We want to sell a drive unit to companies that build automated carts for factories and warehouses. It's a differential drive unit: two driven wheels that push the cart and steer it by running at different speeds. Their carts weigh 130 kg empty and 300 kg laden and stand on their own casters, so at normal ride height the unit only carries about 90 kg. Laden, it has to do at least 50 m/min and pull away at 0.3 m/s² up a 2 degree slope. If the power fails it must hold on that slope, and stop from full speed within half a metre on the level. The cart has a 24 V supply and the motor drivers on board, for motors rated at 400 W in all.

Floors are dry but dusty and not flat. Allow for 5 mm up and down, and 10 mm between the two wheels. On a ramp crest the drive wheels can end up carrying the whole cart, so count on 1,500 N each. It should steer at least 80 degrees each way and stay inside a 400 mm circle while it does. Keep the mounting face under 220 mm from the floor, and everything between the wheels at least 15 mm clear of a flat floor. Two people fit it from below, so 28 kg at most.

The carts already have their fixing: M6 screws coming down in two rows of three, 50 mm apart in the row, rows 232 mm apart, with a 130 mm opening between them for cables. Customers hang their own tape sensor on the unit, and it has to turn with the wheels. A motor must be changeable with the unit's mounting still bolted to the cart. We expect 400 a year and I'd like to build one for about €1,000, motors included.

The designer's answer:

I start with the push. With the unit's own weight I take 325 kg and a rolling resistance of 2%. Slope, acceleration and rolling then ask 325 × (0.342 + 0.300 + 0.196) = 272 N. On 125 mm wheels that is 8.5 N m each. The power budget gives two 200 W motors, so I choose 24 V brushless gearmotors of 3,000 rpm and 0.64 N m with a 15:1 gearhead. A further 20:15 step makes 20:1 in all: 150 rpm and 0.98 m/s. At 85% efficiency that gives just over 10.8 N m rated per wheel, or 345 N for the pair. Peak is 20 N m per wheel, or 640 N together.

**Two long motors inside a 400 mm circle**

The simplest layout puts each wheel on its gearmotor's shaft. With its brake the gearmotor is 148 mm long. Two of them end to end, with 40 mm wheels and 10 mm mounting plates, are 396 mm wide, and their corners sweep √(396² + 125²) = 415 mm. That is too much, and the gearhead shaft would also carry the 1,500 N.

So I lay the motors side by side across the box, one ahead of the axle and one behind, with shafts pointing opposite ways. The box becomes 294 × 200 mm and its corners sweep 356 mm. Each motor sits 87.8 mm from its axle. A gear pair at that distance needs a 100 mm gear on the axle, which would hang 12 mm from the floor. A 06B roller chain on 15 and 20 teeth stays inside the box. At peak it pulls 20 / 0.03044 = 657 N.

Each wheel runs on its own half axle in two 6004 bearings. The bearing housing reaches into a recess in the wheel, so the wheel's middle is only 19 mm outside the outer bearing. At 1,500 N that bearing takes 1,500 × 41 / 22 = 2,800 N, against a static rating of about 5 kN.

**Keeping both wheels pressed down**

If the box were rigid under the cart, a 10 mm difference between the wheels would lift one of them. The box therefore rocks on two 12 mm pins that lie along the travel. It has 3 degrees each way, worth 14.7 mm over the 280 mm between wheel centres.

For the up and down movement I consider a hinged arm. With a 150 mm arm pivoted 165 mm above the floor, the 272 N push would add or remove 272 × 165 / 150 = 300 N of wheel load, depending on direction. The box also steers under the mount, so the push comes from every side. I use two nested channels instead, with four ground 16 mm posts sliding in PTFE-lined bushes. They take thrust from any side and keep the mount level.

A spring surrounds each post: 3 mm wire, five coils, 8.4 N/mm, 60 mm free and 40 mm fitted. Four give 670 N at full droop, 874 N at mid travel and 1,075 N closed. Four cross rods in slots end the travel at 12 mm.

With 22 kg of unit below the springs, the treads grip to 0.6 × (874 + 216) = 654 N at mid travel. At full droop, with the bushes dragging, I estimate 340 N. That has to be tested.

**The turning joint and the cables**

The peak push of 640 N acts 125 mm below the turning joint and tilts it with 80 N m. Two ball bearings 40 mm apart, stacked under the mount, would take 52 mm of height where a crossed roller ring takes 15, and the mounting face would rise from 197 to 234 mm. I take the ring, a sealed 35 × 95 × 15 mm RU66, although it is a costly bearing.

It sits in a turned housing under the lower channel, whose skirt also ends the rocking. A hollow C45 spindle hangs from the inner ring, carries the two pins and lets the motor cables up through its 25 mm bore. The cables must not wind up, so a buffer on the mount meets two blocks on the box at 90 degrees each way. Both drives at peak press on it with 90 N m. The 0.37 m of free cable then twists 243 degrees per metre, so I specify torsion cable for 360.

**Pieces and processes at 400 a year**

Castings would suit the box and mount, but tooling of, say, €15,000 adds nearly €40 to each unit in the first year. The price aim decides for laser-cut and bent S235: 5 mm for the channels and 3 mm for the box, with a 5 mm doubler under its top where the rocking bars hang. Bent sheet asks for generous clearances. The channels have 1 mm between them on each side, and the bushes' seats float in their holes until the posts have lined them up.

The side plates are 10 mm aluminium 6061, laser-cut and then bored, and the motor plates are sawn from aluminium angle. That saves mass and carries the motors' heat outward. Slots above and below each motor let air through. One drive frame serves both sides, turned half round, so there is one set of parts to make and stock. Axles and sprockets are C45, the wheel cores turned S235 with a polyurethane rubber tread cured on.

**Building and servicing it**

Each frame is built on the bench with its motor, axle and chain. The mount is pressed together against 670 N and held by its rods. The spindle and its bars are screwed under the box top, the mount is set on, and the ring is screwed fast from below. Then the frames slide up into the box, the bottom plate closes it and the wheels go on.

To change a motor, the cart is raised, the wheel and bottom plate come off, the cable grip is pulled, the motor's cable is unplugged and drawn down through the spindle, and the frame drops out on three screws. The chain is tensioned from below with the box closed: the motor's foot slides 3 mm each way.

**Against the brief**

- Load carried: met, 874 N or 89 kg at mid travel.
- Speed: met, 59 m/min against 50. Pull on the slope: met at mid travel, 345 N rated against 272, with 654 N of grip at a friction of 0.6, where 272 / 1,090 = 0.25 is enough; grip on dust, grip near full droop and motor temperature in long duty are to be tested.
- Holding: met. The brakes give 2 × 12 / 0.0625 = 384 N and the slope pulls 111 N.
- Stopping within 0.5 m: not shown yet. 156 J / (384 + 64) N = 0.35 m, or 0.41 m on the brakes alone, before brake delay. That leaves under 0.1 s for the delay, which the motor's supplier must state. To be tested.
- 24 V and 400 W: met, two 24 V motors rated at 200 W each. Each draws 10 A rated and 20 A at peak.
- Floor: met, 6 mm each way from mid travel against 5, and 14.7 mm between wheels against 10.
- 1,500 N per wheel: missed. The bearings take it, and so does the C45 axle, which 1,500 N × 19 mm bends to only 36 MPa, but I estimate that the box sheet yields locally at a rocking-bar screw from about 1,280 N on one tread. It needs a thicker top or larger screw seats.
- Steering: met, 90 degrees each way against 80. Circle of 400 mm: met; the widest corners, the fixed mount's and the rocked box's, stay within 360 mm.
- Height under 220 mm: met, 197 mm at full droop. Floor clearance of 15 mm: met, 19 mm under the lowest screw heads.
- Mass: I first estimate 22 kg, but the groups add up to 2.9 + 4.9 + 0.9 + 12.4 + 3.8 = 24.9 kg. The limit of 28 kg is met on either figure; to be weighed.
- Cart fixing and opening: met, M6 at 50 mm in rows 232 mm apart, and 130 mm. Tape sensor: met, with two M5 holes at each end of the box top and a way in for its lead.
- Dust: sealed bearings and ring. The chains are open to the air slots and the posts' bushes have no wipers, so the wear of both is to be tested.
- Motor change with the mounting left on the cart: met.
- €1,000: not costed. Untooled sheet, the common drive frame and the absence of a steering motor serve it; the roller ring works against it. All parts and the assembly must be priced before release.

Other weak spots: some housing screws and motor bolts have a wall close beside them, so the room for a tool must be checked, and nothing but the screws' countersunk heads locates the spindle and its bars while they are screwed in, which calls for a fixture. Several sheet parts still need their cut edges broken. The ring's hole patterns must be checked against the supplier's drawing before anything is drilled.

design.py (build123d, millimetres) builds the pieces and their assembly, and ends with product, the parts list, where each made piece names the folder of its shop programs. Its other words: bodies: what moves as one, the first standing still; joins: how the copies of a body hold; joints: a tree, each at 0 in the pose drawn; flexible: thin and springy; stops: copies that meet at the end of a range; couples: gears, screws, belts and cables; springs: their two ends; cables: drawn only; order: each copy with the way it comes from, and how far; show: about six seconds of the product at work; stands: false if it is held, hung or bolted down; mounted: what a wall, door or bench holds; part_of: the larger machine; in_place: wound, tied or threaded where it sits; yearly: how many are made in a year; spec: the ratings, loads, sizes and flows of such a product; drives: what moves each axis; tools: tool points with their payload. Part 1 of 2:

FILE: design.py
"""AGV differential drive wheel unit: two chain-driven wheels on a box that rocks and swivels under a sprung mount.

x runs along the axle, y along the travel, z up; the origin is on the floor under the swivel.
"""
from math import asin, atan2, cos, degrees, radians, sin, sqrt

from build123d import *


# Holes and edges
CLEAR = {4: 4.5, 5: 5.5, 6: 6.6, 8: 9}  # clearance hole by screw size
PITCH = {4: 0.7, 5: 0.8, 6: 1, 8: 1.25}
SUNK = 2.24  # ISO 10642 head across, in screw diameters
LEAD = 0.5  # lead-in chamfer
PILOT_PLAY = 0.5  # of a turned pilot in a laser-cut hole

# Wheel
WHEEL_D, WHEEL_W, WHEEL_X, TREAD_R = 125, 40, 120, 4
AXLE_Z = WHEEL_D / 2
RIM_D, RIM_BORE, HUB_D = 96, 80, 44
HUB_FROM, WEB_TO, WEB_R = 11, 19, 1.5  # from the wheel's inner face
CAP_D, CAP_T = 40, 3
CAP_PILOT_D, CAP_PILOT_L = 19.8, 3

# Mount: two nested channels on four rods
MOUNT_TURN = -3.5
CHANNEL_L, CHANNEL_T, CHANNEL_R = 300, 5, 4
TOP_Z, UPPER_W, UPPER_H, OPENING_D = 197, 185, 42, 130
LOWER_Z, LOWER_W, LOWER_H = 136, 197, 40
FLOOR_Z, CEILING_Z = LOWER_Z + CHANNEL_T, TOP_Z - CHANNEL_T
CART_HOLES = [(x, y) for y in (-116, 116) for x in (-50, 0, 50)]  # M6 through the web, the face that bolts to the cart
SPARE_HOLES = [(x, y) for y in (-128, 128) for x in (-62.5, 62.5)]  # M6
ROD_D, ROD_L, ROD_Z, ROD_YS = 10, 207, 165, (-135, -95, 95, 135)
ROD_HOLE, SLOT_W, TRAVEL = 10.2, 11, 12
SLOT_Z = ROD_Z + (SLOT_W - ROD_D) / 2  # centre of the slot's lower end, which bears on the rod
SLOT_RISE = TRAVEL - (SLOT_W - ROD_D)
ROD_GROOVE_X = LOWER_W / 2 + 0.6  # leaves room for the bends' scatter and the coat

# Springs, each round a guide post that slides in two bushes
SPRING_D, SPRING_AT = 30, [(x, y) for y in (-60, 60) for x in (-65, 65)]
SPRING_WIRE, SPRING_COILS, SPRING_FREE = 3, 5, 60  # 8.4 N/mm each: 670 N in all extended, 870 at mid travel, 1070 closed
SPIGOT_D, SPIGOT_T, GUIDE_PLAY = 32, 5, 0.12
GUIDE_BUSH, BUSH_PRESS = (16, 18, 10), 0.04  # ISO 3547: bore, outside, length
SEAT_D, SEAT_T, SLEEVE_D, STUB_D, SEAT_PCD, SEAT_FLOAT = 42, 6, 23, 21, 33, 1  # the seats float in their holes, to line up with the posts
SEAT_SCREWS = [(SEAT_PCD / 2 * cos(radians(a)), SEAT_PCD / 2 * sin(radians(a))) for a in range(0, 360, 120)]
SPRING_Z, SPRING_L = FLOOR_Z + SEAT_T, CEILING_Z - SPIGOT_T - FLOOR_Z - SEAT_T
GUIDE_Z, GUIDE_TOP = 132, CEILING_Z - SPIGOT_T - TRAVEL - 1

# Box
BOX_L, BOX_W, BOX_Z, BOX_TOP = 294, 200, 23, 114
SHEET, SHELL_R, WALL_R = 3, 2.5, 2
SHELL_L, INNER_X = BOX_L - 2 * SHEET, BOX_W / 2 - SHEET
SIDE_SCREWS = [(y, 95) for y in (-123, -51, 51)]  # on the right side; the left is turned half round
SIDE_HOLE, SIDE_RELIEF = 9.4, 8  # the countersunk heads reach on into the side plates
SENSOR_HOLES = [(x, y) for y in (-135, 135) for x in (-38, 38)]  # M5, for a tape sensor's bracket
BOTTOM_T, BOTTOM_GAP, BOTTOM_HOLE, BOTTOM_YS = 2, (0.5, 1), 5.8, (-36, 36, 132)
DOUBLER_W, DOUBLER_L, DOUBLER_T = 188, 84, 5
DOUBLER_Z = BOX_TOP - SHEET - DOUBLER_T
INLETS, OUTLETS = (8, 110, 12, 7), (7, 26, 13, 9)  # air slots under and over each motor: width, length, pitch, count
OUTLET_Y, LEAD_NOTCH, LEAD_NOTCH_X = 99, 12, -70

# Chain drive: ISO 606 06B-1, 15 : 20 teeth, 36 links
CHAIN_P, ROLLER_D, ROLLER_W, CHAIN_PIN_D, CHAIN_W = 9.525, 6.35, 5.72, 3.28, 13.2
LINK_H, INNER_LINK_T, OUTER_LINK_T, LINKS = 8.2, 1.3, 1, 36
AXLE_TEETH, MOTOR_TEETH, CENTRES, MOTOR_RISE = 20, 15, 87.8, 7.5
MOTOR_Y, MOTOR_Z = -sqrt(CENTRES ** 2 - MOTOR_RISE ** 2), AXLE_Z + MOTOR_RISE  # the right motor lies behind the axle, the left one ahead
CHAIN_SLOPE = degrees(asin(MOTOR_RISE / CENTRES))
PITCH_R = {teeth: CHAIN_P / 2 / sin(radians(180 / teeth)) for teeth in (AXLE_TEETH, MOTOR_TEETH)}
TIP_D = {AXLE_TEETH: 64.3, MOTOR_TEETH: 49.3}
TOOTH_W, ROOT_R, ROOT_ANGLE, FLANK_R = 5.3, 3.25, 125, 13
TAPER_H, TAPER_W = 3.5, 0.9  # the teeth thin toward their tips
SPROCKET_X, SPROCKET_L, SPROCKET_HUB_D, SET_SCREW_AT = 60, 20, 34, 8
CHAIN_X = SPROCKET_X + SPROCKET_L - TOOTH_W / 2
MOTOR_HUB_X = CHAIN_X - TOOTH_W / 2 + SPROCKET_L  # the motor's sprocket has its teeth toward the gearhead

# Gearmotor with brake: 80 mm frame, four M6 on a 94 mm circle
FRAME, GEARHEAD_L, MOTOR_D, MOTOR_L, BRAKE_D, BRAKE_L, FACE_X = 80, 46, 78, 72, 60, 30, 63
FACE_PITCH, FACE_PILOT_D, SHAFT_D, SHAFT_L = 66.5, 36, 15, 32
FACE_SCREWS = [(x * FACE_PITCH / 2, y * FACE_PITCH / 2) for x in (-1, 1) for y in (-1, 1)]
OUTLET_BACK, OUTLET_DROP, FACE_TAP_L = 105, 30, 14

# Drive frame
PLATE_T, PLATE_L, PLATE_TOP, PLATE_R, WINDOW_R = 10, 284, DOUBLER_Z, 3, 8
PLATE_X, PLATE_Z = INNER_X - PLATE_T, BOX_Z + BOTTOM_T
WINDOWS = [(84, 1, 88, 42), (MOTOR_Y, MOTOR_RISE, 48, 40)]  # y and z from the axle, length, height
MOTOR_PLATE_T, HEAD_SUNK, FOOT_T, FOOT_END_X = 6, 3, 5, INNER_X - 0.5
TENSION = 3  # the motor plate slides this far each way
FOOT_X, FOOT_YS, FOOT_ROOM = PLATE_X + PLATE_T / 2, (-28, 0, 28), FRAME + 2 * (TENSION + 1)
M5_WASHER = (5.3, 10, 1)  # ISO 7089
EDGE_TAP_L, EDGE_DRILL_L = 12, 15
EDGE_HOLES = [*((y, PLATE_Z - AXLE_Z) for y in BOTTOM_YS), *((MOTOR_Y + y, BOX_Z + FOOT_T - AXLE_Z) for y in FOOT_YS)]
BOTTOM_SCREWS = [(s * FOOT_X, s * y) for s in (1, -1) for y in BOTTOM_YS]

# Axle in two 6004 bearings
FLANGE_SQUARE, FLANGE_D, FLANGE_T, FLANGE_PITCH, BOSS_D = 62, 79, 13, 44, 50
COUNTERBORE_D, COUNTERBORE_L = 11, 6.5
FLANGE_SCREWS = [(x * FLANGE_PITCH / 2, y * FLANGE_PITCH / 2) for x in (-1, 1) for y in (-1, 1)]
NOTCH_W, NOTCH_R = FLANGE_SQUARE + 2, 10
AXLE_D, BEARING_D, BEARING_W, RACE_D, OUTER_RACE_D = 20, 42, 12, 27, 35
HOUSING_SPIGOT_L, HOUSING_L, LIP_T, LIP_BORE = 9, 32, 2, 36
SPACER_L, COLLAR_D, AXLE_TAP_L, AXLE_DRILL_L, PASSING_D, CENTRE_D = 10, 26, 18, 22, 19.9, 3
INNER_SPACER, OUTER_SPACER, SPACER_EDGE = (AXLE_D + 0.2, 25), (LIP_BORE, BEARING_D - 0.2), 0.3  # bore, outside
SPIGOT_FIT, SLIDE_FIT, BEARING_FIT = 0.03, 0.01, 0.01  # off the spigots, off the keyed seats (h6), on the bearing seats (k6)
OUTER_BEARING_X = INNER_X + HOUSING_L - LIP_T - BEARING_W
INNER_BEARING_X = OUTER_BEARING_X - SPACER_L - BEARING_W
AXLE_END_X = WHEEL_X + WHEEL_W - CAP_PILOT_L - 0.5

# Keys to DIN 6885 A: width, length, depth in the shaft, depth in the hub, middle along x
WHEEL_KEY = (6, 18, 3.5, 2.8, 143.5)
SPROCKET_KEY = (5, 16, 3, 2.3, SPROCKET_X + SPROCKET_L / 2)

# Circlips to DIN 471 and 472: groove diameter, groove width, thickness, radial width
ROD_CLIP, AXLE_CLIP, BORE_CLIP = (9.6, 1.1, 1, 1.8), (19, 1.3, 1.2, 2.6), (44.5, 1.85, 1.75, 4.1)

# Swivel on a sealed crossed roller ring, THK RU66, which has eight fixing holes in each ring
SWIVEL, RING_BORE, RING_D, RING_H, INNER_RING_D, OUTER_RING_BORE, RING_COUNTERBORE = 90, 35, 95, 15, 59, 74, (8, 4.4)
INNER_SCREWS, OUTER_SCREWS = ([(pcd / 2 * cos(radians(a)), pcd / 2 * sin(radians(a))) for a in range(0, 360, 45)] for pcd in (45, 83))
SPINDLE_SCREWS = [(x, y) for x, y in INNER_SCREWS if abs(x) > 1]  # the roll pins lie where the other two would
SWIVEL_D, HOUSING_FLOOR, HOUSING_RELIEF, NECK_D, NECK_BORE = 106, 3, 1, 64, 38
RING_Z = LOWER_Z - HOUSING_FLOOR - RING_H
SPINDLE_D, SPINDLE_FLATS, SPINDLE_BORE, NOSE_D, SPINDLE_ROOM_D = 58, 54, 25, 34, 63

# Roll of the box on the spindle
ROLL, BAR_L, BAR_H, BAR_T, BAR_SCREW_X, BAR_TAP_L, BAR_DRILL_L = 3, 136, 25, 12, 58, 16, 19
ROLL_BUSH, ROLL_FLANGE, ROLL_PLAY, ROLL_END_PLAY = (12, 14, 12), (20, 1), 0.05, 0.2  # ISO 3547: bore, outside, length; flange
ROLL_PIN_D, ROLL_PIN_L, ROLL_PIN_Y = 12, 28, 13
PIN_FIT, PIN_HOLE = 0.01, ROLL_PIN_D - 0.03  # on the dowel pin (m6); its seat is reamed undersize, as the press alone holds it
SPINDLE_Z, ROLL_Z = DOUBLER_Z - BAR_H, DOUBLER_Z - BAR_H / 2
BAR_Y = SPINDLE_FLATS / 2 + ROLL_END_PLAY + ROLL_FLANGE[1]
BAR_SCREWS = [(x, y) for y in (-BAR_Y - BAR_T / 2, BAR_Y + BAR_T / 2) for x in (-BAR_SCREW_X, BAR_SCREW_X)]
SKIRT_Z = ROLL_Z + (BOX_TOP - ROLL_Z + (SWIVEL_D / 2 - LEAD) * sin(radians(ROLL))) / cos(radians(ROLL))  # the box top meets the skirt at ROLL

# Stop of the swivel: a polyurethane buffer on the mount, between two blocks on the box
STOP_R, STOP_PIN_D, STOP_HEAD, STOP_Z = 70, 16, (22, 3), 120
BUFFER_D, BUFFER_H, BUFFER_PRESS = 32, LOWER_Z - STOP_Z, 0.6
STOP_BLOCK_R, STOP_BLOCK_L, STOP_H = (57, 76), 29, 15

# Cables
CABLE_D, PHASE_D, HALL_D = 9, 2.4, 1.4
CABLES_APART, SENSOR_LEAD_D, SENSOR_LEAD_Y, GRIP_L, GROMMET_D, GROMMET_T, GROMMET_PRESS = 10, 6, 7.5, 16, 30, 2, 0.6
POWER_PLUG, POWER_POLES, POWER_PITCH = (14, 6.5, 23), (3, 1), 4.5
HALL_PLUG, HALL_POLES, HALL_PITCH = (11, 6.5, 10), (4, 2), 2.5

LOW = (Align.CENTER, Align.CENTER, Align.MIN)
HIGH = (Align.CENTER, Align.CENTER, Align.MAX)
FLIP, HALF = Rot(180, 0, 0), Rot(0, 0, 180)
SIDES = [Location(), HALF]  # right, left
MOUNT = Rot(0, 0, MOUNT_TURN)
TOP_FACE = MOUNT * Pos(0, 0, TOP_Z)
SEATS = [Location((x, y), 180 if x > 0 else 0) for x, y in SPRING_AT]  # one screw of each points inward
FLOOR_SCREWS = [(seat * Pos(x, y)).position for seat in SEATS for x, y in SEAT_SCREWS]


def across(x, y=0, z=AXLE_Z):
    """A place whose own z points along +x, and its own y up."""
    return Location(Plane((x, y, z), x_dir=(0, 1, 0), z_dir=(1, 0, 0)))


def along_y(y, z):
    """A place whose own z points along +y, and its own y up."""
    return Location(Plane((0, y, z), x_dir=(-1, 0, 0), z_dir=(0, 1, 0)))


def rims(part, *where):
    """The circular edges of a round piece, each given as (diameter, z)."""
    return [e for e in part.edges().filter_by(GeomType.CIRCLE) for d, z in where
            if abs(2 * e.radius - d) < 1e-3 and (e.arc_center - Vector(0, 0, z)).length < 1e-3]


def half_section(*points):
    """A round piece's half section in the XZ plane, from (diameter, z) points."""
    with BuildSketch(Plane.XZ) as section:
        with BuildLine():
            Polyline([(d / 2, z) for d, z in points], close=True)
        make_face()
    return section.sketch


def channel_section(width, height, thickness, radius):
    """A bent U in the XZ plane, the outside of its web on z = 0; a negative height opens it downward."""
    way = Align.MIN if height > 0 else Align.MAX
    with BuildSketch(Plane.XZ) as section:
        Rectangle(width, abs(height), align=(Align.CENTER, way))
        fillet([v for v in section.vertices() if abs(v.Y) < 1e-6], radius + thickness)
        with Locations((0, height)):
            RectangleRounded(width - 2 * thickness, 2 * (abs(height) - thickness), radius, mode=Mode.SUBTRACT)
    return section.sketch


def key_seat(key, shaft_d, z):
    """The outline of a key's seat at z along a shaft, on its floor on the +x side."""
    width, length, depth = key[:3]
    with BuildSketch(Plane.YZ.offset(shaft_d / 2 - depth)) as seat:
        with Locations((0, z)):
            SlotOverall(length, width, rotation=90)
    return seat.sketch


def keyway(key, bore):
    """The section of a hub's keyway, toward +x."""
    with BuildSketch() as section:
        Rectangle(bore / 2 + key[3], key[0], align=(Align.MIN, Align.CENTER))
    return section.sketch


def tapped_blind(d, thread_l, drill_l):
    """The half section of a blind tapped hole that runs down from z = 0."""
    core = d - PITCH[d]
    return half_section((0, 0), (d, 0), (d, -thread_l), (core, -thread_l), (core, -drill_l), (0, -drill_l - 0.3 * core))


def ring(bore, outside, length, edge=0.0):
    with BuildPart() as part:
        Cylinder(outside / 2, length, align=LOW)
        Hole(bore / 2)
        if edge:
            chamfer(part.edges().filter_by(GeomType.CIRCLE), edge)
    return part.part


def box_outlets():
    """The air slots over the motors; the lower channel roofs them."""
    width, length, pitch, count = OUTLETS
    with BuildSketch() as slots:
        with GridLocations(pitch, 2 * OUTLET_Y, count, 2):
            SlotOverall(length, width, rotation=90)
    return slots.sketch


# ---- Mount ----

def make_upper_channel():
    """Origin in the middle of the top face."""
    with BuildPart() as channel:
        extrude(channel_section(UPPER_W, -UPPER_H, CHANNEL_T, CHANNEL_R), CHANNEL_L / 2, both=True)
        Hole(OPENING_D / 2)
        with Locations(CART_HOLES):
            CounterSinkHole(6 / 2, 6 / 2 + LEAD, counter_sink_angle=90)
        with BuildSketch(Plane.YZ):
            with Locations([(y, SLOT_Z + SLOT_RISE / 2 - TOP_Z) for y in ROD_YS]):
                SlotCenterToCenter(SLOT_RISE, SLOT_W, rotation=90)
        extrude(amount=UPPER_W, both=True, mode=Mode.SUBTRACT)
    return channel.part


def make_lower_channel():
    """Origin in the middle of the underside."""
    with BuildPart() as channel:
        extrude(channel_section(LOWER_W, LOWER_H, CHANNEL_T, CHANNEL_R), CHANNEL_L / 2, both=True)
        Hole((NECK_D + PILOT_PLAY) / 2)  # pilot of the swivel housing
        with Locations(SPARE_HOLES):
            Hole(6 / 2)
        with Locations(SEATS):
            Hole((STUB_D + SEAT_FLOAT) / 2)
        with Locations(FLOOR_SCREWS):
            Hole((4 + SEAT_FLOAT) / 2)
        with Locations(OUTER_SCREWS):
            Hole(4 / 2)
        with Locations((STOP_R, 0)):
            Hole((STOP_PIN_D + PILOT_PLAY) / 2)
        with Locations(Plane.YZ):
            with Locations([(y, ROD_Z - LOWER_Z) for y in ROD_YS]):
                Hole(ROD_HOLE / 2)
    return channel.part


def make_cross_rod():
    groove_d, groove_w = ROD_CLIP[:2]
    with BuildPart() as rod:
        Cylinder(ROD_D / 2, ROD_L)
        chamfer(rod.edges().filter_by(GeomType.CIRCLE), LEAD)
        with BuildSketch(Plane.XY.offset(ROD_GROOVE_X), Plane.XY.offset(-ROD_GROOVE_X - groove_w)):
            Circle(ROD_D)
            Circle(groove_d / 2, mode=Mode.SUBTRACT)
        extrude(amount=groove_w, mode=Mode.SUBTRACT)
    return rod.part


def make_spring():
    # The room that the coils take
    with BuildPart() as spring:
        Cylinder(SPRING_D / 2, SPRING_L, align=LOW)
        Hole(SPRING_D / 2 - SPRING_WIRE)
    return spring.part


def make_spring_seat():
    # Origin on the lower channel's floor; its sleeve centres the spring and holds the two guide bushes
    bore, bottom, top = GUIDE_BUSH[1], GUIDE_Z - FLOOR_Z, GUIDE_TOP - FLOOR_Z
    with BuildPart() as seat:
        revolve(half_section((bore, bottom), (STUB_D, bottom), (STUB_D, 0), (SEAT_D, 0), (SEAT_D, SEAT_T), (SLEEVE_D, SEAT_T), (SLEEVE_D, top), (bore, top)))
        chamfer(rims(seat, (bore, bottom), (bore, top), (STUB_D, bottom), (SLEEVE_D, top)), LEAD)
        with Locations(SEAT_SCREWS):
            Hole(4 / 2)
    return seat.part


def make_spring_spigot():
    # The guide post, welded under the upper channel, whose top face stays free of screws
    post, length = GUIDE_BUSH[0] - GUIDE_PLAY, CEILING_Z - GUIDE_Z
    with BuildPart() as spigot:
        revolve(half_section((0, 0), (SPIGOT_D, 0), (SPIGOT_D, SPIGOT_T), (post, SPIGOT_T), (post, length), (0, length)))
        chamfer(rims(spigot, (post, length)), 2 * LEAD)
    return spigot.part


# ---- Swivel and roll ----

def make_spindle():
    # Origin on the face under the roller ring; the box rocks on its two pins, and the cables rise through it
    bottom, top, journal = SPINDLE_Z - RING_Z, FLOOR_Z - RING_Z, RING_BORE - SLIDE_FIT
    with BuildPart() as spindle:
        revolve(half_section((SPINDLE_BORE, bottom), (SPINDLE_D, bottom), (SPINDLE_D, 0), (journal, 0), (journal, RING_H - LEAD),
                             (NOSE_D, RING_H), (NOSE_D, top), (SPINDLE_BORE, top)))
        chamfer(rims(spindle, (SPINDLE_BORE, bottom), (SPINDLE_D, bottom), (SPINDLE_D, 0), (NOSE_D, top), (SPINDLE_BORE, top)), LEAD)
        Box(2 * SPINDLE_D, SPINDLE_FLATS, 4 * SPINDLE_D, mode=Mode.INTERSECT)
        with Locations(SPINDLE_SCREWS):
            Hole(CLEAR[4] / 2)
        with Locations([side * along_y(SPINDLE_FLATS / 2, ROLL_Z - RING_Z) for side in SIDES]):
            CounterSinkHole(PIN_HOLE / 2, ROLL_PIN_D / 2 + LEAD, depth=SPINDLE_FLATS / 2, counter_sink_angle=90)
    return spindle.part


def make_roll_bar():
    # Origin on the roll axis, in the face toward the spindle; screwed up under the box top
    blind = revolve(tapped_blind(6, BAR_TAP_L, BAR_DRILL_L))
    with BuildPart() as bar:
        Box(BAR_L, BAR_H, BAR_T, align=LOW)
        with Locations(FLIP):
            CounterSinkHole(ROLL_BUSH[1] / 2, ROLL_BUSH[1] / 2 + LEAD, counter_sink_angle=90)
        with Locations([Location((x, BAR_H / 2, BAR_T / 2), (-90, 0, 0)) for x in (-BAR_SCREW_X, BAR_SCREW_X)]):
            add(blind, mode=Mode.SUBTRACT)
    return bar.part


def make_swivel_housing():
    # Origin on the face under the lower channel; it seats the outer ring, and its skirt ends the box's roll
    skirt, seat, relief = SKIRT_Z - LOWER_Z, -HOUSING_FLOOR, HOUSING_RELIEF - HOUSING_FLOOR
    with BuildPart() as housing:
        revolve(half_section((RING_D, skirt), (SWIVEL_D, skirt), (SWIVEL_D, 0), (NECK_D, 0), (NECK_D, CHANNEL_T), (NECK_BORE, CHANNEL_T),
                             (NECK_BORE, relief), (OUTER_RING_BORE, relief), (OUTER_RING_BORE, seat), (RING_D, seat)))
        chamfer(rims(housing, (RING_D, skirt), (SWIVEL_D, skirt), (SWIVEL_D, 0), (NECK_D, CHANNEL_T), (NECK_BORE, CHANNEL_T)), LEAD)
        with Locations(OUTER_SCREWS):
            Hole(CLEAR[4] / 2)
    return housing.part


def make_stop_pin():
    # Origin under its head, which is welded to the lower channel's floor
    head_d, head_t = STOP_HEAD
    with BuildPart() as pin:
        Cylinder(head_d / 2, head_t, align=LOW)
        Cylinder(STOP_PIN_D / 2, FLOOR_Z - STOP_Z, align=HIGH)
        chamfer(rims(pin, (STOP_PIN_D, STOP_Z - FLOOR_Z)), 2 * LEAD)
    return pin.part


def make_stop_block():
    # Origin on the swivel's axis; welded on the box top, its flat end meets the buffer at SWIVEL
    with BuildPart() as block:
        with BuildSketch() as outline:
            Circle(STOP_BLOCK_R[1])
            Circle(STOP_BLOCK_R[0], mode=Mode.SUBTRACT)
            with Locations((-BUFFER_D / 2, 0)):
                Rectangle(STOP_BLOCK_L, 2 * STOP_R, align=(Align.MAX, Align.MIN), mode=Mode.INTERSECT)
            fillet(outline.vertices(), 2)
        extrude(amount=STOP_H)
    return block.part


# ---- Box ----

def make_box_shell():
    """Origin in the middle of the top face."""
    with BuildPart() as shell:
        extrude(channel_section(BOX_W, BOX_Z - BOX_TOP, SHEET, SHELL_R), SHELL_L / 2, both=True)
        with Locations(SENSOR_HOLES):
            Hole(5 / 2)
        Hole(SPINDLE_ROOM_D / 2)
        with Locations(BAR_SCREWS):
            CounterSinkHole(SIDE_HOLE / 2, SUNK * 6 / 2, counter_sink_angle=90)
        extrude(box_outlets(), -SHEET, mode=Mode.SUBTRACT)
        with BuildSketch(Plane.YZ):  # notches that the bearing housings slide up into
            with Locations((0, AXLE_Z + NOTCH_W / 2 - BOX_TOP)):
                RectangleRounded(NOTCH_W, BOX_TOP, NOTCH_R, align=(Align.CENTER, Align.MAX))
        extrude(amount=BOX_W, both=True, mode=Mode.SUBTRACT)
        with Locations([side * across(BOX_W / 2, y, z - BOX_TOP) for side in SIDES for y, z in SIDE_SCREWS]):
            CounterSinkHole(SIDE_HOLE / 2, SUNK * 6 / 2, depth=2 * SHEET, counter_sink_angle=90)
    return shell.part


def make_end_wall():
    with BuildPart() as wall:
        with BuildSketch() as outline:
            Rectangle(BOX_W, BOX_TOP - BOX_Z, align=(Align.CENTER, Align.MIN))
            fillet(outline.vertices().group_by(Axis.Y)[-1], WALL_R)
        extrude(amount=SHEET)
    return wall.part


def make_doubler():
    # Welded under the box top, it carries the two roll bars' load to the side plates, which butt against it
    with BuildPart() as plate:
        with BuildSketch():
            RectangleRounded(DOUBLER_W, DOUBLER_L, 3)
        extrude(amount=DOUBLER_T)
        Hole(SPINDLE_ROOM_D / 2)
        with Locations(BAR_SCREWS):
            Hole(SIDE_RELIEF / 2)
    return plate.part


def make_bottom_plate():
    # Ties the two drive frames together and lets air in under the motors; nothing is fixed to it, so it comes off for service
    width, length, pitch, count = INLETS
    end = SHELL_L / 2 - BOTTOM_GAP[1]
    with BuildPart() as plate:
        with BuildSketch():
            RectangleRounded(2 * (INNER_X - BOTTOM_GAP[0]), 2 * end, 3)
            with Locations([side * Pos(FACE_X - 1, MOTOR_Y) for side in SIDES]):  # the motor plates' feet stay in reach
                RectangleRounded(BOX_W, FOOT_ROOM, 1, align=(Align.MIN, Align.CENTER), mode=Mode.SUBTRACT)
            with Locations([side * Pos(LEAD_NOTCH_X, -end) for side in SIDES]):  # way in for a tape sensor's lead
                SlotOverall(2 * LEAD_NOTCH, LEAD_NOTCH, rotation=90, mode=Mode.SUBTRACT)
            with Locations((0, MOTOR_Y), (0, -MOTOR_Y)):
                with GridLocations(0, pitch, 1, count):
                    SlotOverall(length, width, mode=Mode.SUBTRACT)
        extrude(amount=BOTTOM_T)
        with Locations(BOTTOM_SCREWS):
            Hole(BOTTOM_HOLE / 2)
    return plate.part


# ---- Drive frame: the same on both sides, turned half round ----

def make_side_plate():
    # Origin on the axle, in the inner face
    blind = revolve(tapped_blind(5, EDGE_TAP_L, EDGE_DRILL_L))
    with BuildPart() as plate:
        with BuildSketch():
            with Locations((0, PLATE_Z - AXLE_Z)):
                RectangleRounded(PLATE_L, PLATE_TOP - PLATE_Z, PLATE_R, align=(Align.CENTER, Align.MIN))
            for y, z, length, height in WINDOWS:
                with Locations((y, z)):
                    RectangleRounded(length, height, WINDOW_R, mode=Mode.SUBTRACT)
        extrude(amount=PLATE_T)
        chamfer(plate.faces().sort_by(Axis.Z)[-1].outer_wire().edges(), 2 * LEAD)  # leads it into the shell
        with Locations((0, 0, PLATE_T)):
            CounterSinkHole(BOSS_D / 2, BOSS_D / 2 + LEAD, counter_sink_angle=90)
            with Locations(FLANGE_SCREWS):
                Hole(6 / 2)
            with Locations([(y, z - AXLE_Z) for y, z in SIDE_SCREWS]):
                CounterSinkHole(6 / 2, SIDE_RELIEF / 2, counter_sink_angle=90)
        with Locations((MOTOR_Y, BOX_Z + FOOT_T - AXLE_Z)):  # seat of the motor plate's foot
            Box(FOOT_ROOM, FOOT_T, PLATE_T, align=(Align.CENTER, Align.MAX, Align.MIN), mode=Mode.SUBTRACT)
        with Locations([Location((y, z, PLATE_T / 2), (90, 0, 0)) for y, z in EDGE_HOLES]):
            add(blind, mode=Mode.SUBTRACT)
    return plate.part


def make_motor_plate():
    # An aluminium angle; origin on the gearhead's axis, in the face that this bears on. It carries the motor's heat to the side plate.
    # The chain is tensioned from under the closed unit: ease the foot's three screws and lever the foot back from the end of its seat
    bottom, reach = BOX_Z - MOTOR_Z, FOOT_END_X - FACE_X
    with BuildPart() as plate:
        with Locations((0, bottom)):
            Box(FRAME, FRAME / 2 - bottom, MOTOR_PLATE_T, align=(Align.CENTER, Align.MIN, Align.MIN))
            Box(FRAME, MOTOR_PLATE_T, PLATE_X - FACE_X, align=(Align.CENTER, Align.MIN, Align.MIN))  # its shoulder runs along the side plate
            Box(FRAME, FOOT_T, reach, align=(Align.CENTER, Align.MIN, Align.MIN))
        Hole((FACE_PILOT_D + 2 * SPIGOT_FIT) / 2)
        with Locations([(x, y, MOTOR_PLATE_T) for x, y in FACE_SCREWS]):
            CounterBoreHole(CLEAR[6] / 2, COUNTERBORE_D / 2, HEAD_SUNK)
        with BuildSketch(Plane.XZ.offset(-bottom)):
            with Locations([(y, FOOT_X - FACE_X) for y in FOOT_YS]):
                SlotCenterToCenter(2 * TENSION, CLEAR[5])
        extrude(amount=-FOOT_T, mode=Mode.SUBTRACT)
    return plate.part


def make_bearing_housing():
    """Origin on the face that bears on the side plate."""
    spigot, mouth, lip = BOSS_D - SPIGOT_FIT, -HOUSING_SPIGOT_L, HOUSING_L - LIP_T
    groove_d, groove_w = BORE_CLIP[:2]
    groove = INNER_BEARING_X - INNER_X
    with BuildPart() as housing:
        revolve(half_section(
            (BEARING_D, mouth), (spigot, mouth), (spigot, 0), (FLANGE_D, 0), (FLANGE_D, FLANGE_T), (BOSS_D, FLANGE_T), (BOSS_D, HOUSING_L),
            (LIP_BORE, HOUSING_L), (LIP_BORE, lip), (BEARING_D, lip),
            (BEARING_D, groove), (groove_d, groove), (groove_d, groove - groove_w), (BEARING_D, groove - groove_w)))
        chamfer(rims(housing, (BEARING_D, mouth), (spigot, mouth), (BOSS_D, HOUSING_L), (FLANGE_D, FLANGE_T)), LEAD)
        Box(FLANGE_SQUARE, FLANGE_SQUARE, 4 * HOUSING_L, mode=Mode.INTERSECT)
        with Locations([(x, y, FLANGE_T) for x, y in FLANGE_SCREWS]):
            CounterBoreHole(CLEAR[6] / 2, COUNTERBORE_D / 2, COUNTERBORE_L)
    return housing.part


def make_half_axle():
    # Origin at the inner end
    def at(x):
        return x - SPROCKET_X

    stub, free, seat, wheel = SHAFT_D - SLIDE_FIT, PASSING_D, AXLE_D + BEARING_FIT, AXLE_D - SLIDE_FIT
    groove_d, groove_w = AXLE_CLIP[:2]
    groove, collar, hub, end = at(INNER_BEARING_X), at(OUTER_BEARING_X + BEARING_W), at(WHEEL_X + HUB_FROM), at(AXLE_END_X)
    blind = revolve(tapped_blind(8, AXLE_TAP_L, AXLE_DRILL_L))
    with BuildPart() as axle:
        revolve(half_section(
            (0, CENTRE_D / 2), (CENTRE_D, 0), (stub, 0), (stub, SPROCKET_L), (free, SPROCKET_L), (free, groove - groove_w), (groove_d, groove - groove_w),
            (groove_d, groove), (seat, groove), (seat, collar), (COLLAR_D, collar), (COLLAR_D, hub), (wheel, hub), (wheel, end), (0, end)))
        chamfer(rims(axle, (stub, 0), (free, SPROCKET_L), (wheel, end)), LEAD)
        extrude(key_seat(SPROCKET_KEY, SHAFT_D, at(SPROCKET_KEY[4])), 5, mode=Mode.SUBTRACT)
        extrude(key_seat(WHEEL_KEY, AXLE_D, at(WHEEL_KEY[4])), 5, mode=Mode.SUBTRACT)
        with Locations((0, 0, end)):
            add(blind, mode=Mode.SUBTRACT)
    return axle.part


def make_inner_spacer():
    # Between the bearings' inner rings
    return ring(*INNER_SPACER, SPACER_L, SPACER_EDGE)


def make_outer_spacer():
    # Between the bearings' outer rings
    return ring(*OUTER_SPACER, SPACER_L, SPACER_EDGE)


def tooth_gap(teeth):
    """An ISO 606 gap on +x: the roller's seat and a flank arc to each side of it."""
    half = radians(ROOT_ANGLE / 2)
    with BuildSketch() as gap:
        with BuildLine():
            seat = ThreePointArc([(PITCH_R[teeth] - ROOT_R * cos(a), ROOT_R * sin(a)) for a in (-half, 0, half)])
            flank = JernArc(seat @ 1, seat % 1, FLANK_R, 22)
            mirror(flank, Plane.XZ)
            Line(flank @ 1, ((flank @ 1).X, -(flank @ 1).Y))
        make_face()
    return gap.sketch


def chain_wheel(teeth):
    """Origin on the hub's face."""
    back, gap, tip, taper = SPROCKET_L - TOOTH_W, tooth_gap(teeth), TIP_D[teeth], TIP_D[teeth] - 2 * TAPER_H
    with BuildPart() as sprocket:
        revolve(half_section(
            (SHAFT_D, 0), (SPROCKET_HUB_D, 0), (SPROCKET_HUB_D, back), (taper, back), (tip, back + TAPER_W),
            (tip, SPROCKET_L - TAPER_W), (taper, SPROCKET_L), (SHAFT_D, SPROCKET_L)))
        chamfer(rims(sprocket, (SHAFT_D, 0), (SHAFT_D, SPROCKET_L), (SPROCKET_HUB_D, 0)), LEAD)
        with BuildSketch():
            with PolarLocations(0, teeth, 180 / teeth):  # a tooth stands over the keyway
                add(gap)
        extrude(amount=SPROCKET_L, mode=Mode.SUBTRACT)
        extrude(keyway(SPROCKET_KEY, SHAFT_D), SPROCKET_L, mode=Mode.SUBTRACT)
        with Locations([Rot(0, 0, a) * across(0, 0, SET_SCREW_AT) for a in (0, 90)]):
            Cylinder(5 / 2, SPROCKET_HUB_D, align=LOW, mode=Mode.SUBTRACT)
    return sprocket.part


def make_sprocket():
    # On the half axle
    return chain_wheel(AXLE_TEETH)


def make_motor_sprocket():
    # On the gearhead's shaft
    return chain_wheel(MOTOR_TEETH)


# ---- Wheel ----

def make_wheel_core():
    """Origin in the wheel's inner face."""
    with BuildPart() as core:
        revolve(half_section(
            (AXLE_D, HUB_FROM), (RIM_BORE, HUB_FROM), (RIM_BORE, 0), (RIM_D, 0),
            (RIM_D, WHEEL_W), (RIM_BORE, WHEEL_W), (RIM_BORE, WEB_TO), (HUB_D, WEB_TO), (HUB_D, WHEEL_W), (AXLE_D, WHEEL_W)))
        fillet(rims(core, (RIM_BORE, HUB_FROM), (RIM_BORE, WEB_TO), (HUB_D, WEB_TO)), WEB_R)
        chamfer(rims(core, (AXLE_D, HUB_FROM), (AXLE_D, WHEEL_W), (HUB_D, WHEEL_W), (RIM_BORE, 0), (RIM_BORE, WHEEL_W)), LEAD)
        extrude(keyway(WHEEL_KEY, AXLE_D), WHEEL_W, mode=Mode.SUBTRACT)
    return core.part


def make_tread():
    with BuildPart() as tread:
        Cylinder(WHEEL_D / 2, WHEEL_W, align=LOW)
        fillet(tread.edges().filter_by(GeomType.CIRCLE), TREAD_R)
        Hole(RIM_D / 2)
    return tread.part


def make_hub_cap():
    """Origin on the face that clamps the hub."""
    with BuildPart() as cap:
        Cylinder(CAP_D / 2, CAP_T, align=LOW)
        Cylinder(CAP_PILOT_D / 2, CAP_PILOT_L, align=HIGH)
        chamfer(rims(cap, (CAP_D, CAP_T), (CAP_PILOT_D, -CAP_PILOT_L)), LEAD)
        with Locations((0, 0, CAP_T)):
            CounterSinkHole(CLEAR[8] / 2, SUNK * 8 / 2, counter_sink_angle=90)
    return cap.part


# ---- Bought parts ----

def make_gearmotor():
    # Gearhead, stator housing with the cable outlet, and the brake under its cover; origin in the mounting face
    with BuildPart() as case:
        with BuildSketch():
            RectangleRounded(FRAME, FRAME, 5)
        extrude(amount=-GEARHEAD_L)
        with BuildSketch(Plane.XY.offset(-GEARHEAD_L)):  # the motor's flange
            RectangleRounded(FRAME - 1, FRAME - 1, 5)
        extrude(amount=-10)
        Cylinder(MOTOR_D / 2, GEARHEAD_L + MOTOR_L, align=HIGH)
        Cylinder(BRAKE_D / 2, GEARHEAD_L + MOTOR_L + BRAKE_L, align=HIGH)
        with Locations((0, 0, -GEARHEAD_L - 10)):  # cooling ribs
            with PolarLocations(MOTOR_D / 2, 24, 7.5):
                Box(5, 4, 36, align=HIGH, mode=Mode.SUBTRACT)
        chamfer(rims(case, (MOTOR_D, -GEARHEAD_L - MOTOR_L), (BRAKE_D, -GEARHEAD_L - MOTOR_L - BRAKE_L)), 2)
        Cylinder(FACE_PILOT_D / 2, 3, align=LOW)
        with BuildSketch(Plane.XY.offset(-OUTLET_BACK)):
            with Locations((FRAME / 2, -OUTLET_DROP)):
                RectangleRounded(22, 18, 2, align=(Align.MAX, Align.CENTER))
        extrude(amount=10, both=True)
        with Locations((0, 0, 3)):
            Hole(18.1 / 2, 23)
        with Locations(FACE_SCREWS):
            Cylinder(6 / 2, FACE_TAP_L, align=HIGH, mode=Mode.SUBTRACT)
    return case.part


def make_gearmotor_shaft():
    # Origin in the gearhead's mounting face
    step = MOTOR_HUB_X - SPROCKET_L - FACE_X
    with BuildPart() as shaft:
        revolve(half_section((0, -20), (18, -20), (18, step), (SHAFT_D - SLIDE_FIT, step), (SHAFT_D - SLIDE_FIT, SHAFT_L), (0, SHAFT_L)))
        chamfer(rims(shaft, (SHAFT_D - SLIDE_FIT, SHAFT_L)), LEAD)
        extrude(key_seat(SPROCKET_KEY, SHAFT_D, step + SPROCKET_L / 2), 5, mode=Mode.SUBTRACT)
    return shaft.part


def make_chain():
    # Origin on the axle, in the middle plane of the teeth
    def wrap(teeth, centre, start, steps):
        return [Vector(centre) + Vector(PITCH_R[teeth], 0).rotate(Axis.Z, start + k * 360 / teeth) for k in steps]

    axle, motor = wrap(AXLE_TEETH, (0, 0), 180, range(6)), wrap(MOTOR_TEETH, (CENTRES, 0), 0, range(-4, 1))
    free = LINKS // 2 + 2 - len(axle) - len(motor)
    half = [(p.X, p.Y) for p in (*axle, *(axle[-1] + (motor[0] - axle[-1]) * k / free for k in range(1, free)), *motor)]
    pins = half + [(x, -y) for x, y in half[-2:0:-1]]
    links = [Location(((a[0] + b[0]) / 2, (a[1] + b[1]) / 2), degrees(atan2(b[1] - a[1], b[0] - a[0]))) for a, b in zip(pins, pins[1:] + pins[:1])]
    with BuildPart() as chain:
        for places, z, thickness in ((links[0::2], ROLLER_W / 2, INNER_LINK_T), (links[1::2], ROLLER_W / 2 + INNER_LINK_T + 0.1, OUTER_LINK_T)):
            with BuildSketch(Plane.XY.offset(z), Plane.XY.offset(-z - thickness)):
                with Locations(places):
                    SlotCenterToCenter(CHAIN_P, LINK_H)
            extrude(amount=thickness)
        with Locations(pins):
            Cylinder(ROLLER_D / 2, ROLLER_W)
            Cylinder(CHAIN_PIN_D / 2, CHAIN_W)
    return chain.part


def make_bearing_inner():
    return ring(AXLE_D, RACE_D, BEARING_W, LEAD)


def make_bearing_outer():
    """Outer ring with balls and seals, which lie below the rings' faces."""
    with BuildPart() as outer:
        revolve(half_section((RACE_D + 0.1, 0.5), (OUTER_RACE_D, 0.5), (OUTER_RACE_D, 0), (BEARING_D, 0), (BEARING_D, BEARING_W),
                             (OUTER_RACE_D, BEARING_W), (OUTER_RACE_D, BEARING_W - 0.5), (RACE_D + 0.1, BEARING_W - 0.5)))
        chamfer(rims(outer, (BEARING_D, 0), (BEARING_D, BEARING_W)), LEAD)
    return outer.part


def make_swivel_inner_ring():
    """Tapped M4 through."""
    with BuildPart() as inner:
        add(ring(RING_BORE, INNER_RING_D, RING_H, LEAD))
        with Locations(INNER_SCREWS):
            Hole(4 / 2)
    return inner.part


def make_swivel_outer_ring():
    """Outer ring with rollers and seals, which lie below the rings' faces; counterbored from below."""
    with BuildPart() as outer:
        add(ring(OUTER_RING_BORE, RING_D, RING_H, LEAD))
        with Locations((0, 0, LEAD)):
            add(ring(INNER_RING_D + 0.1, OUTER_RING_BORE, RING_H - 2 * LEAD))
        with Locations([Pos(x, y) * FLIP for x, y in OUTER_SCREWS]):
            CounterBoreHole(CLEAR[4] / 2, RING_COUNTERBORE[0] / 2, RING_COUNTERBORE[1])
    return outer.part


def make_guide_bush():
    bore, outside, length = GUIDE_BUSH
    return ring(bore, outside + BUSH_PRESS, length, 0.3)


def make_roll_bush():
    """Origin under its flange."""
    (bore, outside, length), (flange_d, flange_t) = ROLL_BUSH, ROLL_FLANGE
    bore, outside, end = bore + PIN_FIT + ROLL_PLAY, outside + BUSH_PRESS, length - flange_t
    with BuildPart() as bush:
        revolve(half_section((bore, -flange_t), (flange_d, -flange_t), (flange_d, 0), (outside, 0), (outside, end), (bore, end)))
        chamfer(rims(bush, (bore, -flange_t), (outside, end)), 0.3)
    return bush.part


def make_roll_pin():
    with BuildPart() as pin:
        Cylinder((ROLL_PIN_D + PIN_FIT) / 2, ROLL_PIN_L, align=LOW)
        chamfer(pin.edges().filter_by(GeomType.CIRCLE), 2 * LEAD)
    return pin.part


def make_stop_buffer():
    # Stretched onto the stop pin; it gives 3 mm under the 5 J of the box at full spin
    return ring(STOP_PIN_D - BUFFER_PRESS, BUFFER_D, BUFFER_H, LEAD)


def make_key(key):
    with BuildPart() as part:
        with BuildSketch(Plane.YZ):
            SlotOverall(key[1], key[0], rotation=90)
        extrude(amount=key[0])
    return part.part


def make_circlip(clip, way):
    """way: 1 on a shaft, -1 in a bore. The gap and its two lugs lie toward +y."""
    groove_d, _, thickness, width = clip
    r, lug = groove_d / 2, width / 4 + 1.1
    lug_x, lug_r = lug + 0.6, r + lug + 0.3 if way > 0 else r - lug - 1.8
    with BuildPart() as part:
        with BuildSketch():
            Circle(max(r, r + way * width))
            Circle(min(r, r + way * width), mode=Mode.SUBTRACT)
            with Locations([(x, sqrt(lug_r ** 2 - x ** 2)) for x in (-lug_x, lug_x)]):
                Circle(lug)
                Circle(lug * 0.45, mode=Mode.SUBTRACT)
            Rectangle(1, groove_d, align=(Align.CENTER, Align.MIN), mode=Mode.SUBTRACT)
        extrude(amount=thickness)
    return part.part


def make_screw(kind, d, length):
    """Origin in the face that bears on the work, or in the top face of a countersunk or set screw."""
    tip, cap_d, button_d = [(d, 0.6 - length), (d - 1.2, -length), (0, -length)], 1.5 * d + 1, min(1.9 * d, 10.5)
    head, top, socket = {
        "cap": ([(0, d), (cap_d - 1, d), (cap_d, d - 0.5), (cap_d, 0), (d, 0)], d, d - 1),
        "sunk": ([(0, 0), (SUNK * d, 0), (d, (1 - SUNK) * d / 2)], 0, d / 2 + 1),
        "button": ([(0, 0.55 * d), (0.8 * d, 0.55 * d), (0.9 * button_d, 0.22 * d), (button_d, 0.08 * d), (button_d, 0), (d, 0)], 0.55 * d, d / 2 + 0.5),
        "set": ([(0, 0), (d, 0)], 0, d / 2)}[kind]
    with BuildPart() as screw:
        revolve(half_section(*head, *tip))
        with BuildSketch(Plane.XY.offset(top)):
            RegularPolygon(socket / 2, 6, major_radius=False)
        extrude(amount=-0.42 * d, mode=Mode.SUBTRACT)
    return screw.part


def make_grommet():
    # Lines the spindle's mouth; origin under its flange
    bore, outside = SPINDLE_BORE - 2 * GROMMET_T, SPINDLE_BORE + GROMMET_PRESS
    with BuildPart() as grommet:
        revolve(half_section((bore, -8), (outside, -8), (outside, 0), (GROMMET_D, 0), (GROMMET_D, GROMMET_T), (bore, GROMMET_T)))
        fillet(rims(grommet, (bore, GROMMET_T), (bore, -8)), 1.5)
    return grommet.part


def make_cable_grip():
    # A slit rubber plug, laid round the cables and pushed up into the spindle by hand, which squeezes it onto their sheaths.
    # A pull from above seats it harder; the third hole is for a tape sensor's lead. Origin under its flange
    with BuildPart() as grip:
        Cylinder(GROMMET_D / 2, GROMMET_T, align=LOW)
        Cylinder((SPINDLE_BORE + GROMMET_PRESS) / 2, GRIP_L, align=HIGH)
        chamfer(rims(grip, (SPINDLE_BORE + GROMMET_PRESS, -GRIP_L)), 2 * LEAD)
        with GridLocations(CABLES_APART, 0, 2, 1):
            Hole(CABLE_D / 2)
        with Locations((0, SENSOR_LEAD_Y)):
            Hole(SENSOR_LEAD_D / 2)
    return grip.part


def make_cable_tie(width, tail):
    """A strap round a bundle of that width, with its head and cut tail toward +x."""
    with BuildPart() as tie:
        with BuildSketch():
            RectangleRounded(width + 2, width + 2, CABLE_D / 2 + 0.6)
            RectangleRounded(width, width, CABLE_D / 2 - 0.4, mode=Mode.SUBTRACT)
        extrude(amount=1.5, both=True)
        with Locations((width / 2 - 2, -width / 2 - 5)):
            Box(5, 5, 5, align=(Align.CENTER, Align.MIN, Align.CENTER))
            with Locations((0, 2.5)):
                Box(tail + 2.5, 1, 3, align=(Align.MIN, Align.CENTER, Align.CENTER))
    return tie.part


def make_plug(size, poles, pitch):
    """A keyed crimp housing with its latch, poles across and deep; origin in the face that the wires leave."""
    width, depth, length = size
    with BuildPart() as plug:
        Box(width, depth, length, align=LOW)
        with Locations((0, 0, length)):
            with GridLocations(pitch, pitch, *poles):
                Box(0.6 * pitch, 0.6 * pitch, length / 2, align=HIGH, mode=Mode.SUBTRACT)
            with GridLocations(pitch, depth, poles[0] - 1, 2):
                Box(0.6, 1.2, 0.75 * length, align=HIGH, mode=Mode.SUBTRACT)
        with Locations((width / 2, 0, 0)):
            Box(depth / 2, depth / 2, length / 5, align=LOW)
    return plug.part


# ---- Places ----

def both(*places):
    """These places on the right side, then on the left."""
    return [side * place for side in SIDES for place in places]


def aimed(at, way, side):
    """A place over the top face, with its z along way and its x toward side."""
    z = Vector(way).normalized()
    return TOP_FACE * Location(Plane(at, x_dir=Vector(side) - z * z.dot(Vector(side)), z_dir=z))


def on_chain(x):
    """A place on the right axle, with its own x toward the motor."""
    return across(x) * Rot(0, 0, 180 - CHAIN_SLOPE)


def on_axle(x):
    """The same, turned half a tooth into mesh."""
    return on_chain(x) * Rot(0, 0, 180 / AXLE_TEETH)


def on_motor(x):
    """A place on the right gearhead's shaft, with its own x toward the axle."""
    return across(x, MOTOR_Y, MOTOR_Z) * Rot(0, 0, -CHAIN_SLOPE)


AXLE_SPROCKET, MOTOR_SPROCKET = on_axle(SPROCKET_X), on_motor(MOTOR_HUB_X) * FLIP
SPROCKETS = (AXLE_SPROCKET, MOTOR_SPROCKET)
KEY_TOP = SHAFT_D / 2 - SPROCKET_KEY[2] + SPROCKET_KEY[0]
SET_SCREWS = [across(KEY_TOP + 6, 0, SET_SCREW_AT), Rot(0, 0, 90) * across(SHAFT_D / 2 + 6, 0, SET_SCREW_AT)]
POWER_PLUGS = [aimed((-41, 11, 62), (-4, 7, 23), (0.3, -1, 0)), aimed((-53, 50, 53), (-10, 14, 17), (0.2, -1, 0))]

HALL_PLUGS = [aimed((-39, 29, 75), (-3, 8, 23), (1, 0.4, 0)), aimed((-50, 61, 72), (-10, 16, 18), (1, 0.7, 0))]
BUNDLE_TIE = aimed((-19, -3, 23), (-0.15, 0.25, 1), (1, 0.2, 0))
LOOP_TIES = [aimed((0, 44, 35), (0.45, 0.7, -0.5), (-0.2, -0.6, -1)), aimed((-2, 48, 21), (0.4, 0.65, -0.65), (-0.5, -0.6, -1))]

if __name__ == "__main__":
    rod, spring, seat, spigot = make_cross_rod(), make_spring(), make_spring_seat(), make_spring_spigot()
    wall, side_plate, motor_plate, stop_block = make_end_wall(), make_side_plate(), make_motor_plate(), make_stop_block()
    guide_bush, roll_bar, roll_bush, roll_pin = make_guide_bush(), make_roll_bar(), make_roll_bush(), make_roll_pin()
    housing, axle, inner_spacer, outer_spacer = make_bearing_housing(), make_half_axle(), make_inner_spacer(), make_outer_spacer()
    sprocket, motor_sprocket, core, tread, cap = make_sprocket(), make_motor_sprocket(), make_wheel_core(), make_tread(), make_hub_cap()
    gearmotor, shaft, chain = make_gearmotor(), make_gearmotor_shaft(), make_chain()
    inner_ring, outer_ring = make_bearing_inner(), make_bearing_outer()
    wheel_key, sprocket_key = make_key(WHEEL_KEY), make_key(SPROCKET_KEY)
    rod_clip, axle_clip, bore_clip = make_circlip(ROD_CLIP, 1), make_circlip(AXLE_CLIP, 1), make_circlip(BORE_CLIP, -1)
    shell_screw, bar_screw, hub_screw = make_screw("sunk", 6, 12), make_screw("sunk", 6, 20), make_screw("sunk", 8, 20)
    swivel_screw, spindle_screw, housing_screw = make_screw("cap", 4, 18), make_screw("cap", 4, 45), make_screw("cap", 6, 16)
    seat_screw, bottom_screw, foot_screw = make_screw("button", 4, 10), make_screw("button", 5, 10), make_screw("button", 5, 16)
    bolt, set_screw, washer = make_screw("button", 6, 16), make_screw("set", 5, 6), ring(*M5_WASHER)
    loop_tie = make_cable_tie(CABLE_D - 0.6, 1)
    power_plug, hall_plug = make_plug(POWER_PLUG, POWER_POLES, POWER_PITCH), make_plug(HALL_PLUG, HALL_POLES, HALL_PITCH)
    bearings = both(across(INNER_BEARING_X), across(OUTER_BEARING_X))
    foot_screws = both(*[Pos(FOOT_X, MOTOR_Y + y, BOX_Z - M5_WASHER[2]) for y in FOOT_YS])
    assembly = Compound(children=[
        TOP_FACE * make_upper_channel(),  # Upper channel-1
        *[MOUNT * Pos(x, y, CEILING_Z) * FLIP * spigot for x, y in SPRING_AT],  # Spring spigot
        *[MOUNT * Pos(x, y, SPRING_Z) * spring for x, y in SPRING_AT],  # Spring
        *[MOUNT * Pos(0, 0, FLOOR_Z) * place * seat for place in SEATS],  # Spring seat
        *[MOUNT * Pos(x, y, z) * guide_bush for x, y in SPRING_AT for z in (GUIDE_Z, GUIDE_TOP - GUIDE_BUSH[2])],  # Guide bush
        *[MOUNT * Pos(at.X, at.Y, LOWER_Z) * FLIP * seat_screw for at in FLOOR_SCREWS],  # Seat screw
        MOUNT * Pos(0, 0, LOWER_Z) * make_lower_channel(),  # Lower channel-1
        *[MOUNT * across(0, y, ROD_Z) * rod for y in ROD_YS],  # Cross rod
        *[MOUNT * place * rod_clip for place in both(*[across(ROD_GROOVE_X + 0.05, y, ROD_Z) for y in ROD_YS])],  # Rod circlip
        MOUNT * Pos(0, 0, LOWER_Z) * make_swivel_housing(),  # Swivel housing-1
        MOUNT * Pos(0, 0, RING_Z) * make_swivel_outer_ring(),  # Swivel outer ring-1
        *[MOUNT * Pos(x, y, RING_Z + RING_COUNTERBORE[1]) * FLIP * swivel_screw for x, y in OUTER_SCREWS],  # Swivel screw
        MOUNT * Pos(STOP_R, 0, FLOOR_Z) * make_stop_pin(),  # Stop pin-1
        MOUNT * Pos(STOP_R, 0, STOP_Z) * make_stop_buffer(),  # Stop buffer-1
        Pos(0, 0, RING_Z) * make_swivel_inner_ring(),  # Swivel inner ring-1
        Pos(0, 0, RING_Z) * make_spindle(),  # Spindle-1
        *[Pos(x, y, SPINDLE_Z) * FLIP * spindle_screw for x, y in SPINDLE_SCREWS],  # Spindle screw
        Pos(0, 0, FLOOR_Z) * make_grommet(),  # Grommet-1
        Pos(0, 0, SPINDLE_Z) * FLIP * make_cable_grip(),  # Cable grip-1
        *[place * roll_pin for place in both(along_y(ROLL_PIN_Y, ROLL_Z))],  # Roll pin
        *[place * roll_bush for place in both(along_y(BAR_Y, ROLL_Z))],  # Roll bush
        *[place * roll_bar for place in both(along_y(BAR_Y, ROLL_Z))],  # Roll bar
        *[Pos(x, y, BOX_TOP) * bar_screw for x, y in BAR_SCREWS],  # Roll bar screw
        *[place * stop_block for place in (Pos(0, 0, BOX_TOP), Pos(0, 0, BOX_TOP + STOP_H) * FLIP)],  # Stop block
        Pos(0, 0, BOX_TOP) * make_box_shell(),  # Box shell-1
        Pos(0, 0, DOUBLER_Z) * make_doubler(),  # Doubler-1
        *[place * wall for place in both(Location((0, -SHELL_L / 2, BOX_Z), (90, 0, 0)))],  # End wall
        *[place * shell_screw for place in both(*[across(BOX_W / 2, y, z) for y, z in SIDE_SCREWS])],  # Shell screw
        Pos(0, 0, BOX_Z) * make_bottom_plate(),  # Bottom plate-1
        *[Pos(x, y, BOX_Z) * FLIP * bottom_screw for x, y in BOTTOM_SCREWS],  # Bottom screw
        *[place * side_plate for place in both(across(PLATE_X))],  # Side plate
        *[place * motor_plate for place in both(across(FACE_X, MOTOR_Y, MOTOR_Z))],  # Motor plate
        *[place * washer for place in foot_screws],  # Motor plate washer
        *[place * FLIP * foot_screw for place in foot_screws],  # Motor plate screw
        *[place * gearmotor for place in both(across(FACE_X, MOTOR_Y, MOTOR_Z))],  # Gearmotor
        *[place * shaft for place in both(on_motor(FACE_X))],  # Gearmotor shaft
        *[place * bolt for place in both(*[across(FACE_X + MOTOR_PLATE_T - HEAD_SUNK, MOTOR_Y + y, MOTOR_Z + z) for y, z in FACE_SCREWS])],  # Motor bolt
        *[place * sprocket for place in both(AXLE_SPROCKET)],  # Sprocket
        *[place * motor_sprocket for place in both(MOTOR_SPROCKET)],  # Motor sprocket
        *[place * Pos(SHAFT_D / 2 - SPROCKET_KEY[2], 0, SPROCKET_L / 2) * sprocket_key for place in both(*SPROCKETS)],  # Sprocket key
        *[place * screw * set_screw for place in both(*SPROCKETS) for screw in SET_SCREWS],  # Set screw
        *[place * chain for place in both(on_chain(CHAIN_X))],  # Chain
        *[place * housing for place in both(across(INNER_X))],  # Bearing housing
        *[place * housing_screw for place in both(*[across(INNER_X + FLANGE_T - COUNTERBORE_L, y, AXLE_Z + z) for y, z in FLANGE_SCREWS])],  # Housing screw
        *[place * outer_ring for place in bearings],  # Bearing outer ring
        *[place * inner_ring for place in bearings],  # Bearing inner ring
        *[place * outer_spacer for place in both(across(INNER_BEARING_X + BEARING_W))],  # Outer spacer
        *[place * inner_spacer for place in both(across(INNER_BEARING_X + BEARING_W))],  # Inner spacer
        *[place * bore_clip for place in both(across(INNER_BEARING_X - BORE_CLIP[2]))],  # Housing circlip
        *[place * axle_clip for place in both(across(INNER_BEARING_X - AXLE_CLIP[2]))],  # Axle circlip
        *[place * axle for place in both(AXLE_SPROCKET)],  # Half axle
        *[place * wheel_key for place in both(on_axle(WHEEL_KEY[4]) * Pos(AXLE_D / 2 - WHEEL_KEY[2], 0, 0))],  # Wheel key
        *[place * core for place in both(on_axle(WHEEL_X))],  # Wheel core
        *[place * tread for place in both(across(WHEEL_X))],  # Tread
        *[place * cap for place in both(across(WHEEL_X + WHEEL_W))],  # Hub cap
        *[place * hub_screw for place in both(across(WHEEL_X + WHEEL_W + CAP_T))],  # Hub screw
        BUNDLE_TIE * make_cable_tie(2 * CABLE_D, 9),  # Bundle tie-1
        *[place * loop_tie for place in LOOP_TIES],  # Loop tie
        *[place * power_plug for place in POWER_PLUGS],  # Power plug
        *[place * hall_plug for place in HALL_PLUGS],  # Hall plug
    ])


# ---- The product ----

HAND, UP, DOWN = ("right", "left"), [0, 0, 1], [0, 0, -1]


def of(name, side, each=1):
    """One side's copies of a piece that each side has so many of: side 0 is the right, 1 the left."""
    return [f"{name}-{side * each + k + 1}" for k in range(each)]


def every(name, count):
    return of(name, 0, count)


def toward(place, way):
    """A direction."""
    return [round(v, 5) for v in (Rot(*place.orientation) * Pos(way)).position]


def made(folder, material, finish, **more):
    return {"folder": folder, "material": material, "finish": finish, **more}


def thread(d, start, end):
    return {"male": False, "d": d, "pitch": PITCH[d], "from": list(start), "to": list(end)}


def cable(d, finish, points):
    """A cable through (body, point, way); where way is None, it runs smoothly between its neighbours."""
    through = []
    for k, (body, at, way) in enumerate(points):
        if way is None:
            before, after = at - points[k - 1][1], points[k + 1][1] - at
            way = before.normalized() * after.length + after.normalized() * before.length
        through.append([body, list(at), list(Vector(way).normalized())])
    return {"d": d, "finish": finish, "through": through}


def along(place, x=0, y=0, z=0):
    """A point and its way, where a cable runs along the z of a tie or a plug."""
    return (place * Pos(x, y, z)).position, toward(place, UP)


def over_top(*points):
    return [((TOP_FACE * Pos(p)).position, None) for p in points]


# Each cable from the spindle's mouth once round the coil to the end of its sheath
STRAND = CABLE_D / 2
COILS = [
    [*over_top((-13, -12, -11)), along(BUNDLE_TIE, -STRAND, -STRAND), *over_top((-15, 17, 46)), along(LOOP_TIES[0]),
     *over_top((30, 52, -2), (29, 28, -29), (-4, 2, -27)), along(BUNDLE_TIE, -STRAND, STRAND), along(BUNDLE_TIE, -STRAND, STRAND, 4)],
    [*over_top((-1, -10, -8)), along(BUNDLE_TIE, STRAND, -STRAND), *over_top((-12, 14, 38)), along(LOOP_TIES[1]),
     *over_top((14, 54, -11), (17, 33, -27), (5, 5, -20)), along(BUNDLE_TIE, STRAND, STRAND), (over_top((-28, 14, 44))[0][0], (-0.6, 0.5, 1))]]


def motor_cable(side):
    """From the motor's outlet, clear of the chains, through the grip and up the spindle."""
    x, z = -CABLES_APART / 2, MOTOR_Z - OUTLET_DROP
    inside = [("box", (FACE_X - OUTLET_BACK, MOTOR_Y + FRAME / 2, z), (0, 1, 0)), ("box", (-33, -26, z), (0.73, 0.68, 0)),
              ("spindle", (x, 0, SPINDLE_Z - GROMMET_T - 1), UP), ("spindle", (x, 0, FLOOR_Z - 2), UP)]
    return cable(CABLE_D, "black rubber", [*((body, (SIDES[side] * Pos(p)).position, toward(SIDES[side], way)) for body, p, way in inside),
                                           *(("lower channel", *point) for point in COILS[side])])


def wires(side, plug, d, poles, pitch, colours):
    """The cores from the end of a sheath to their plug."""
    found = []
    for pole, colour in zip(GridLocations(1, 1, *poles).local_locations, colours):
        at = pole.position
        start, end = COILS[side][-1][0] + Vector(toward(plug, at * d * 0.8)), along(plug, at.X * pitch, at.Y * pitch)
        found.append(cable(d, f"{colour} plastic", [("lower channel", start, end[0] - start), ("lower channel", *end)]))
    return found
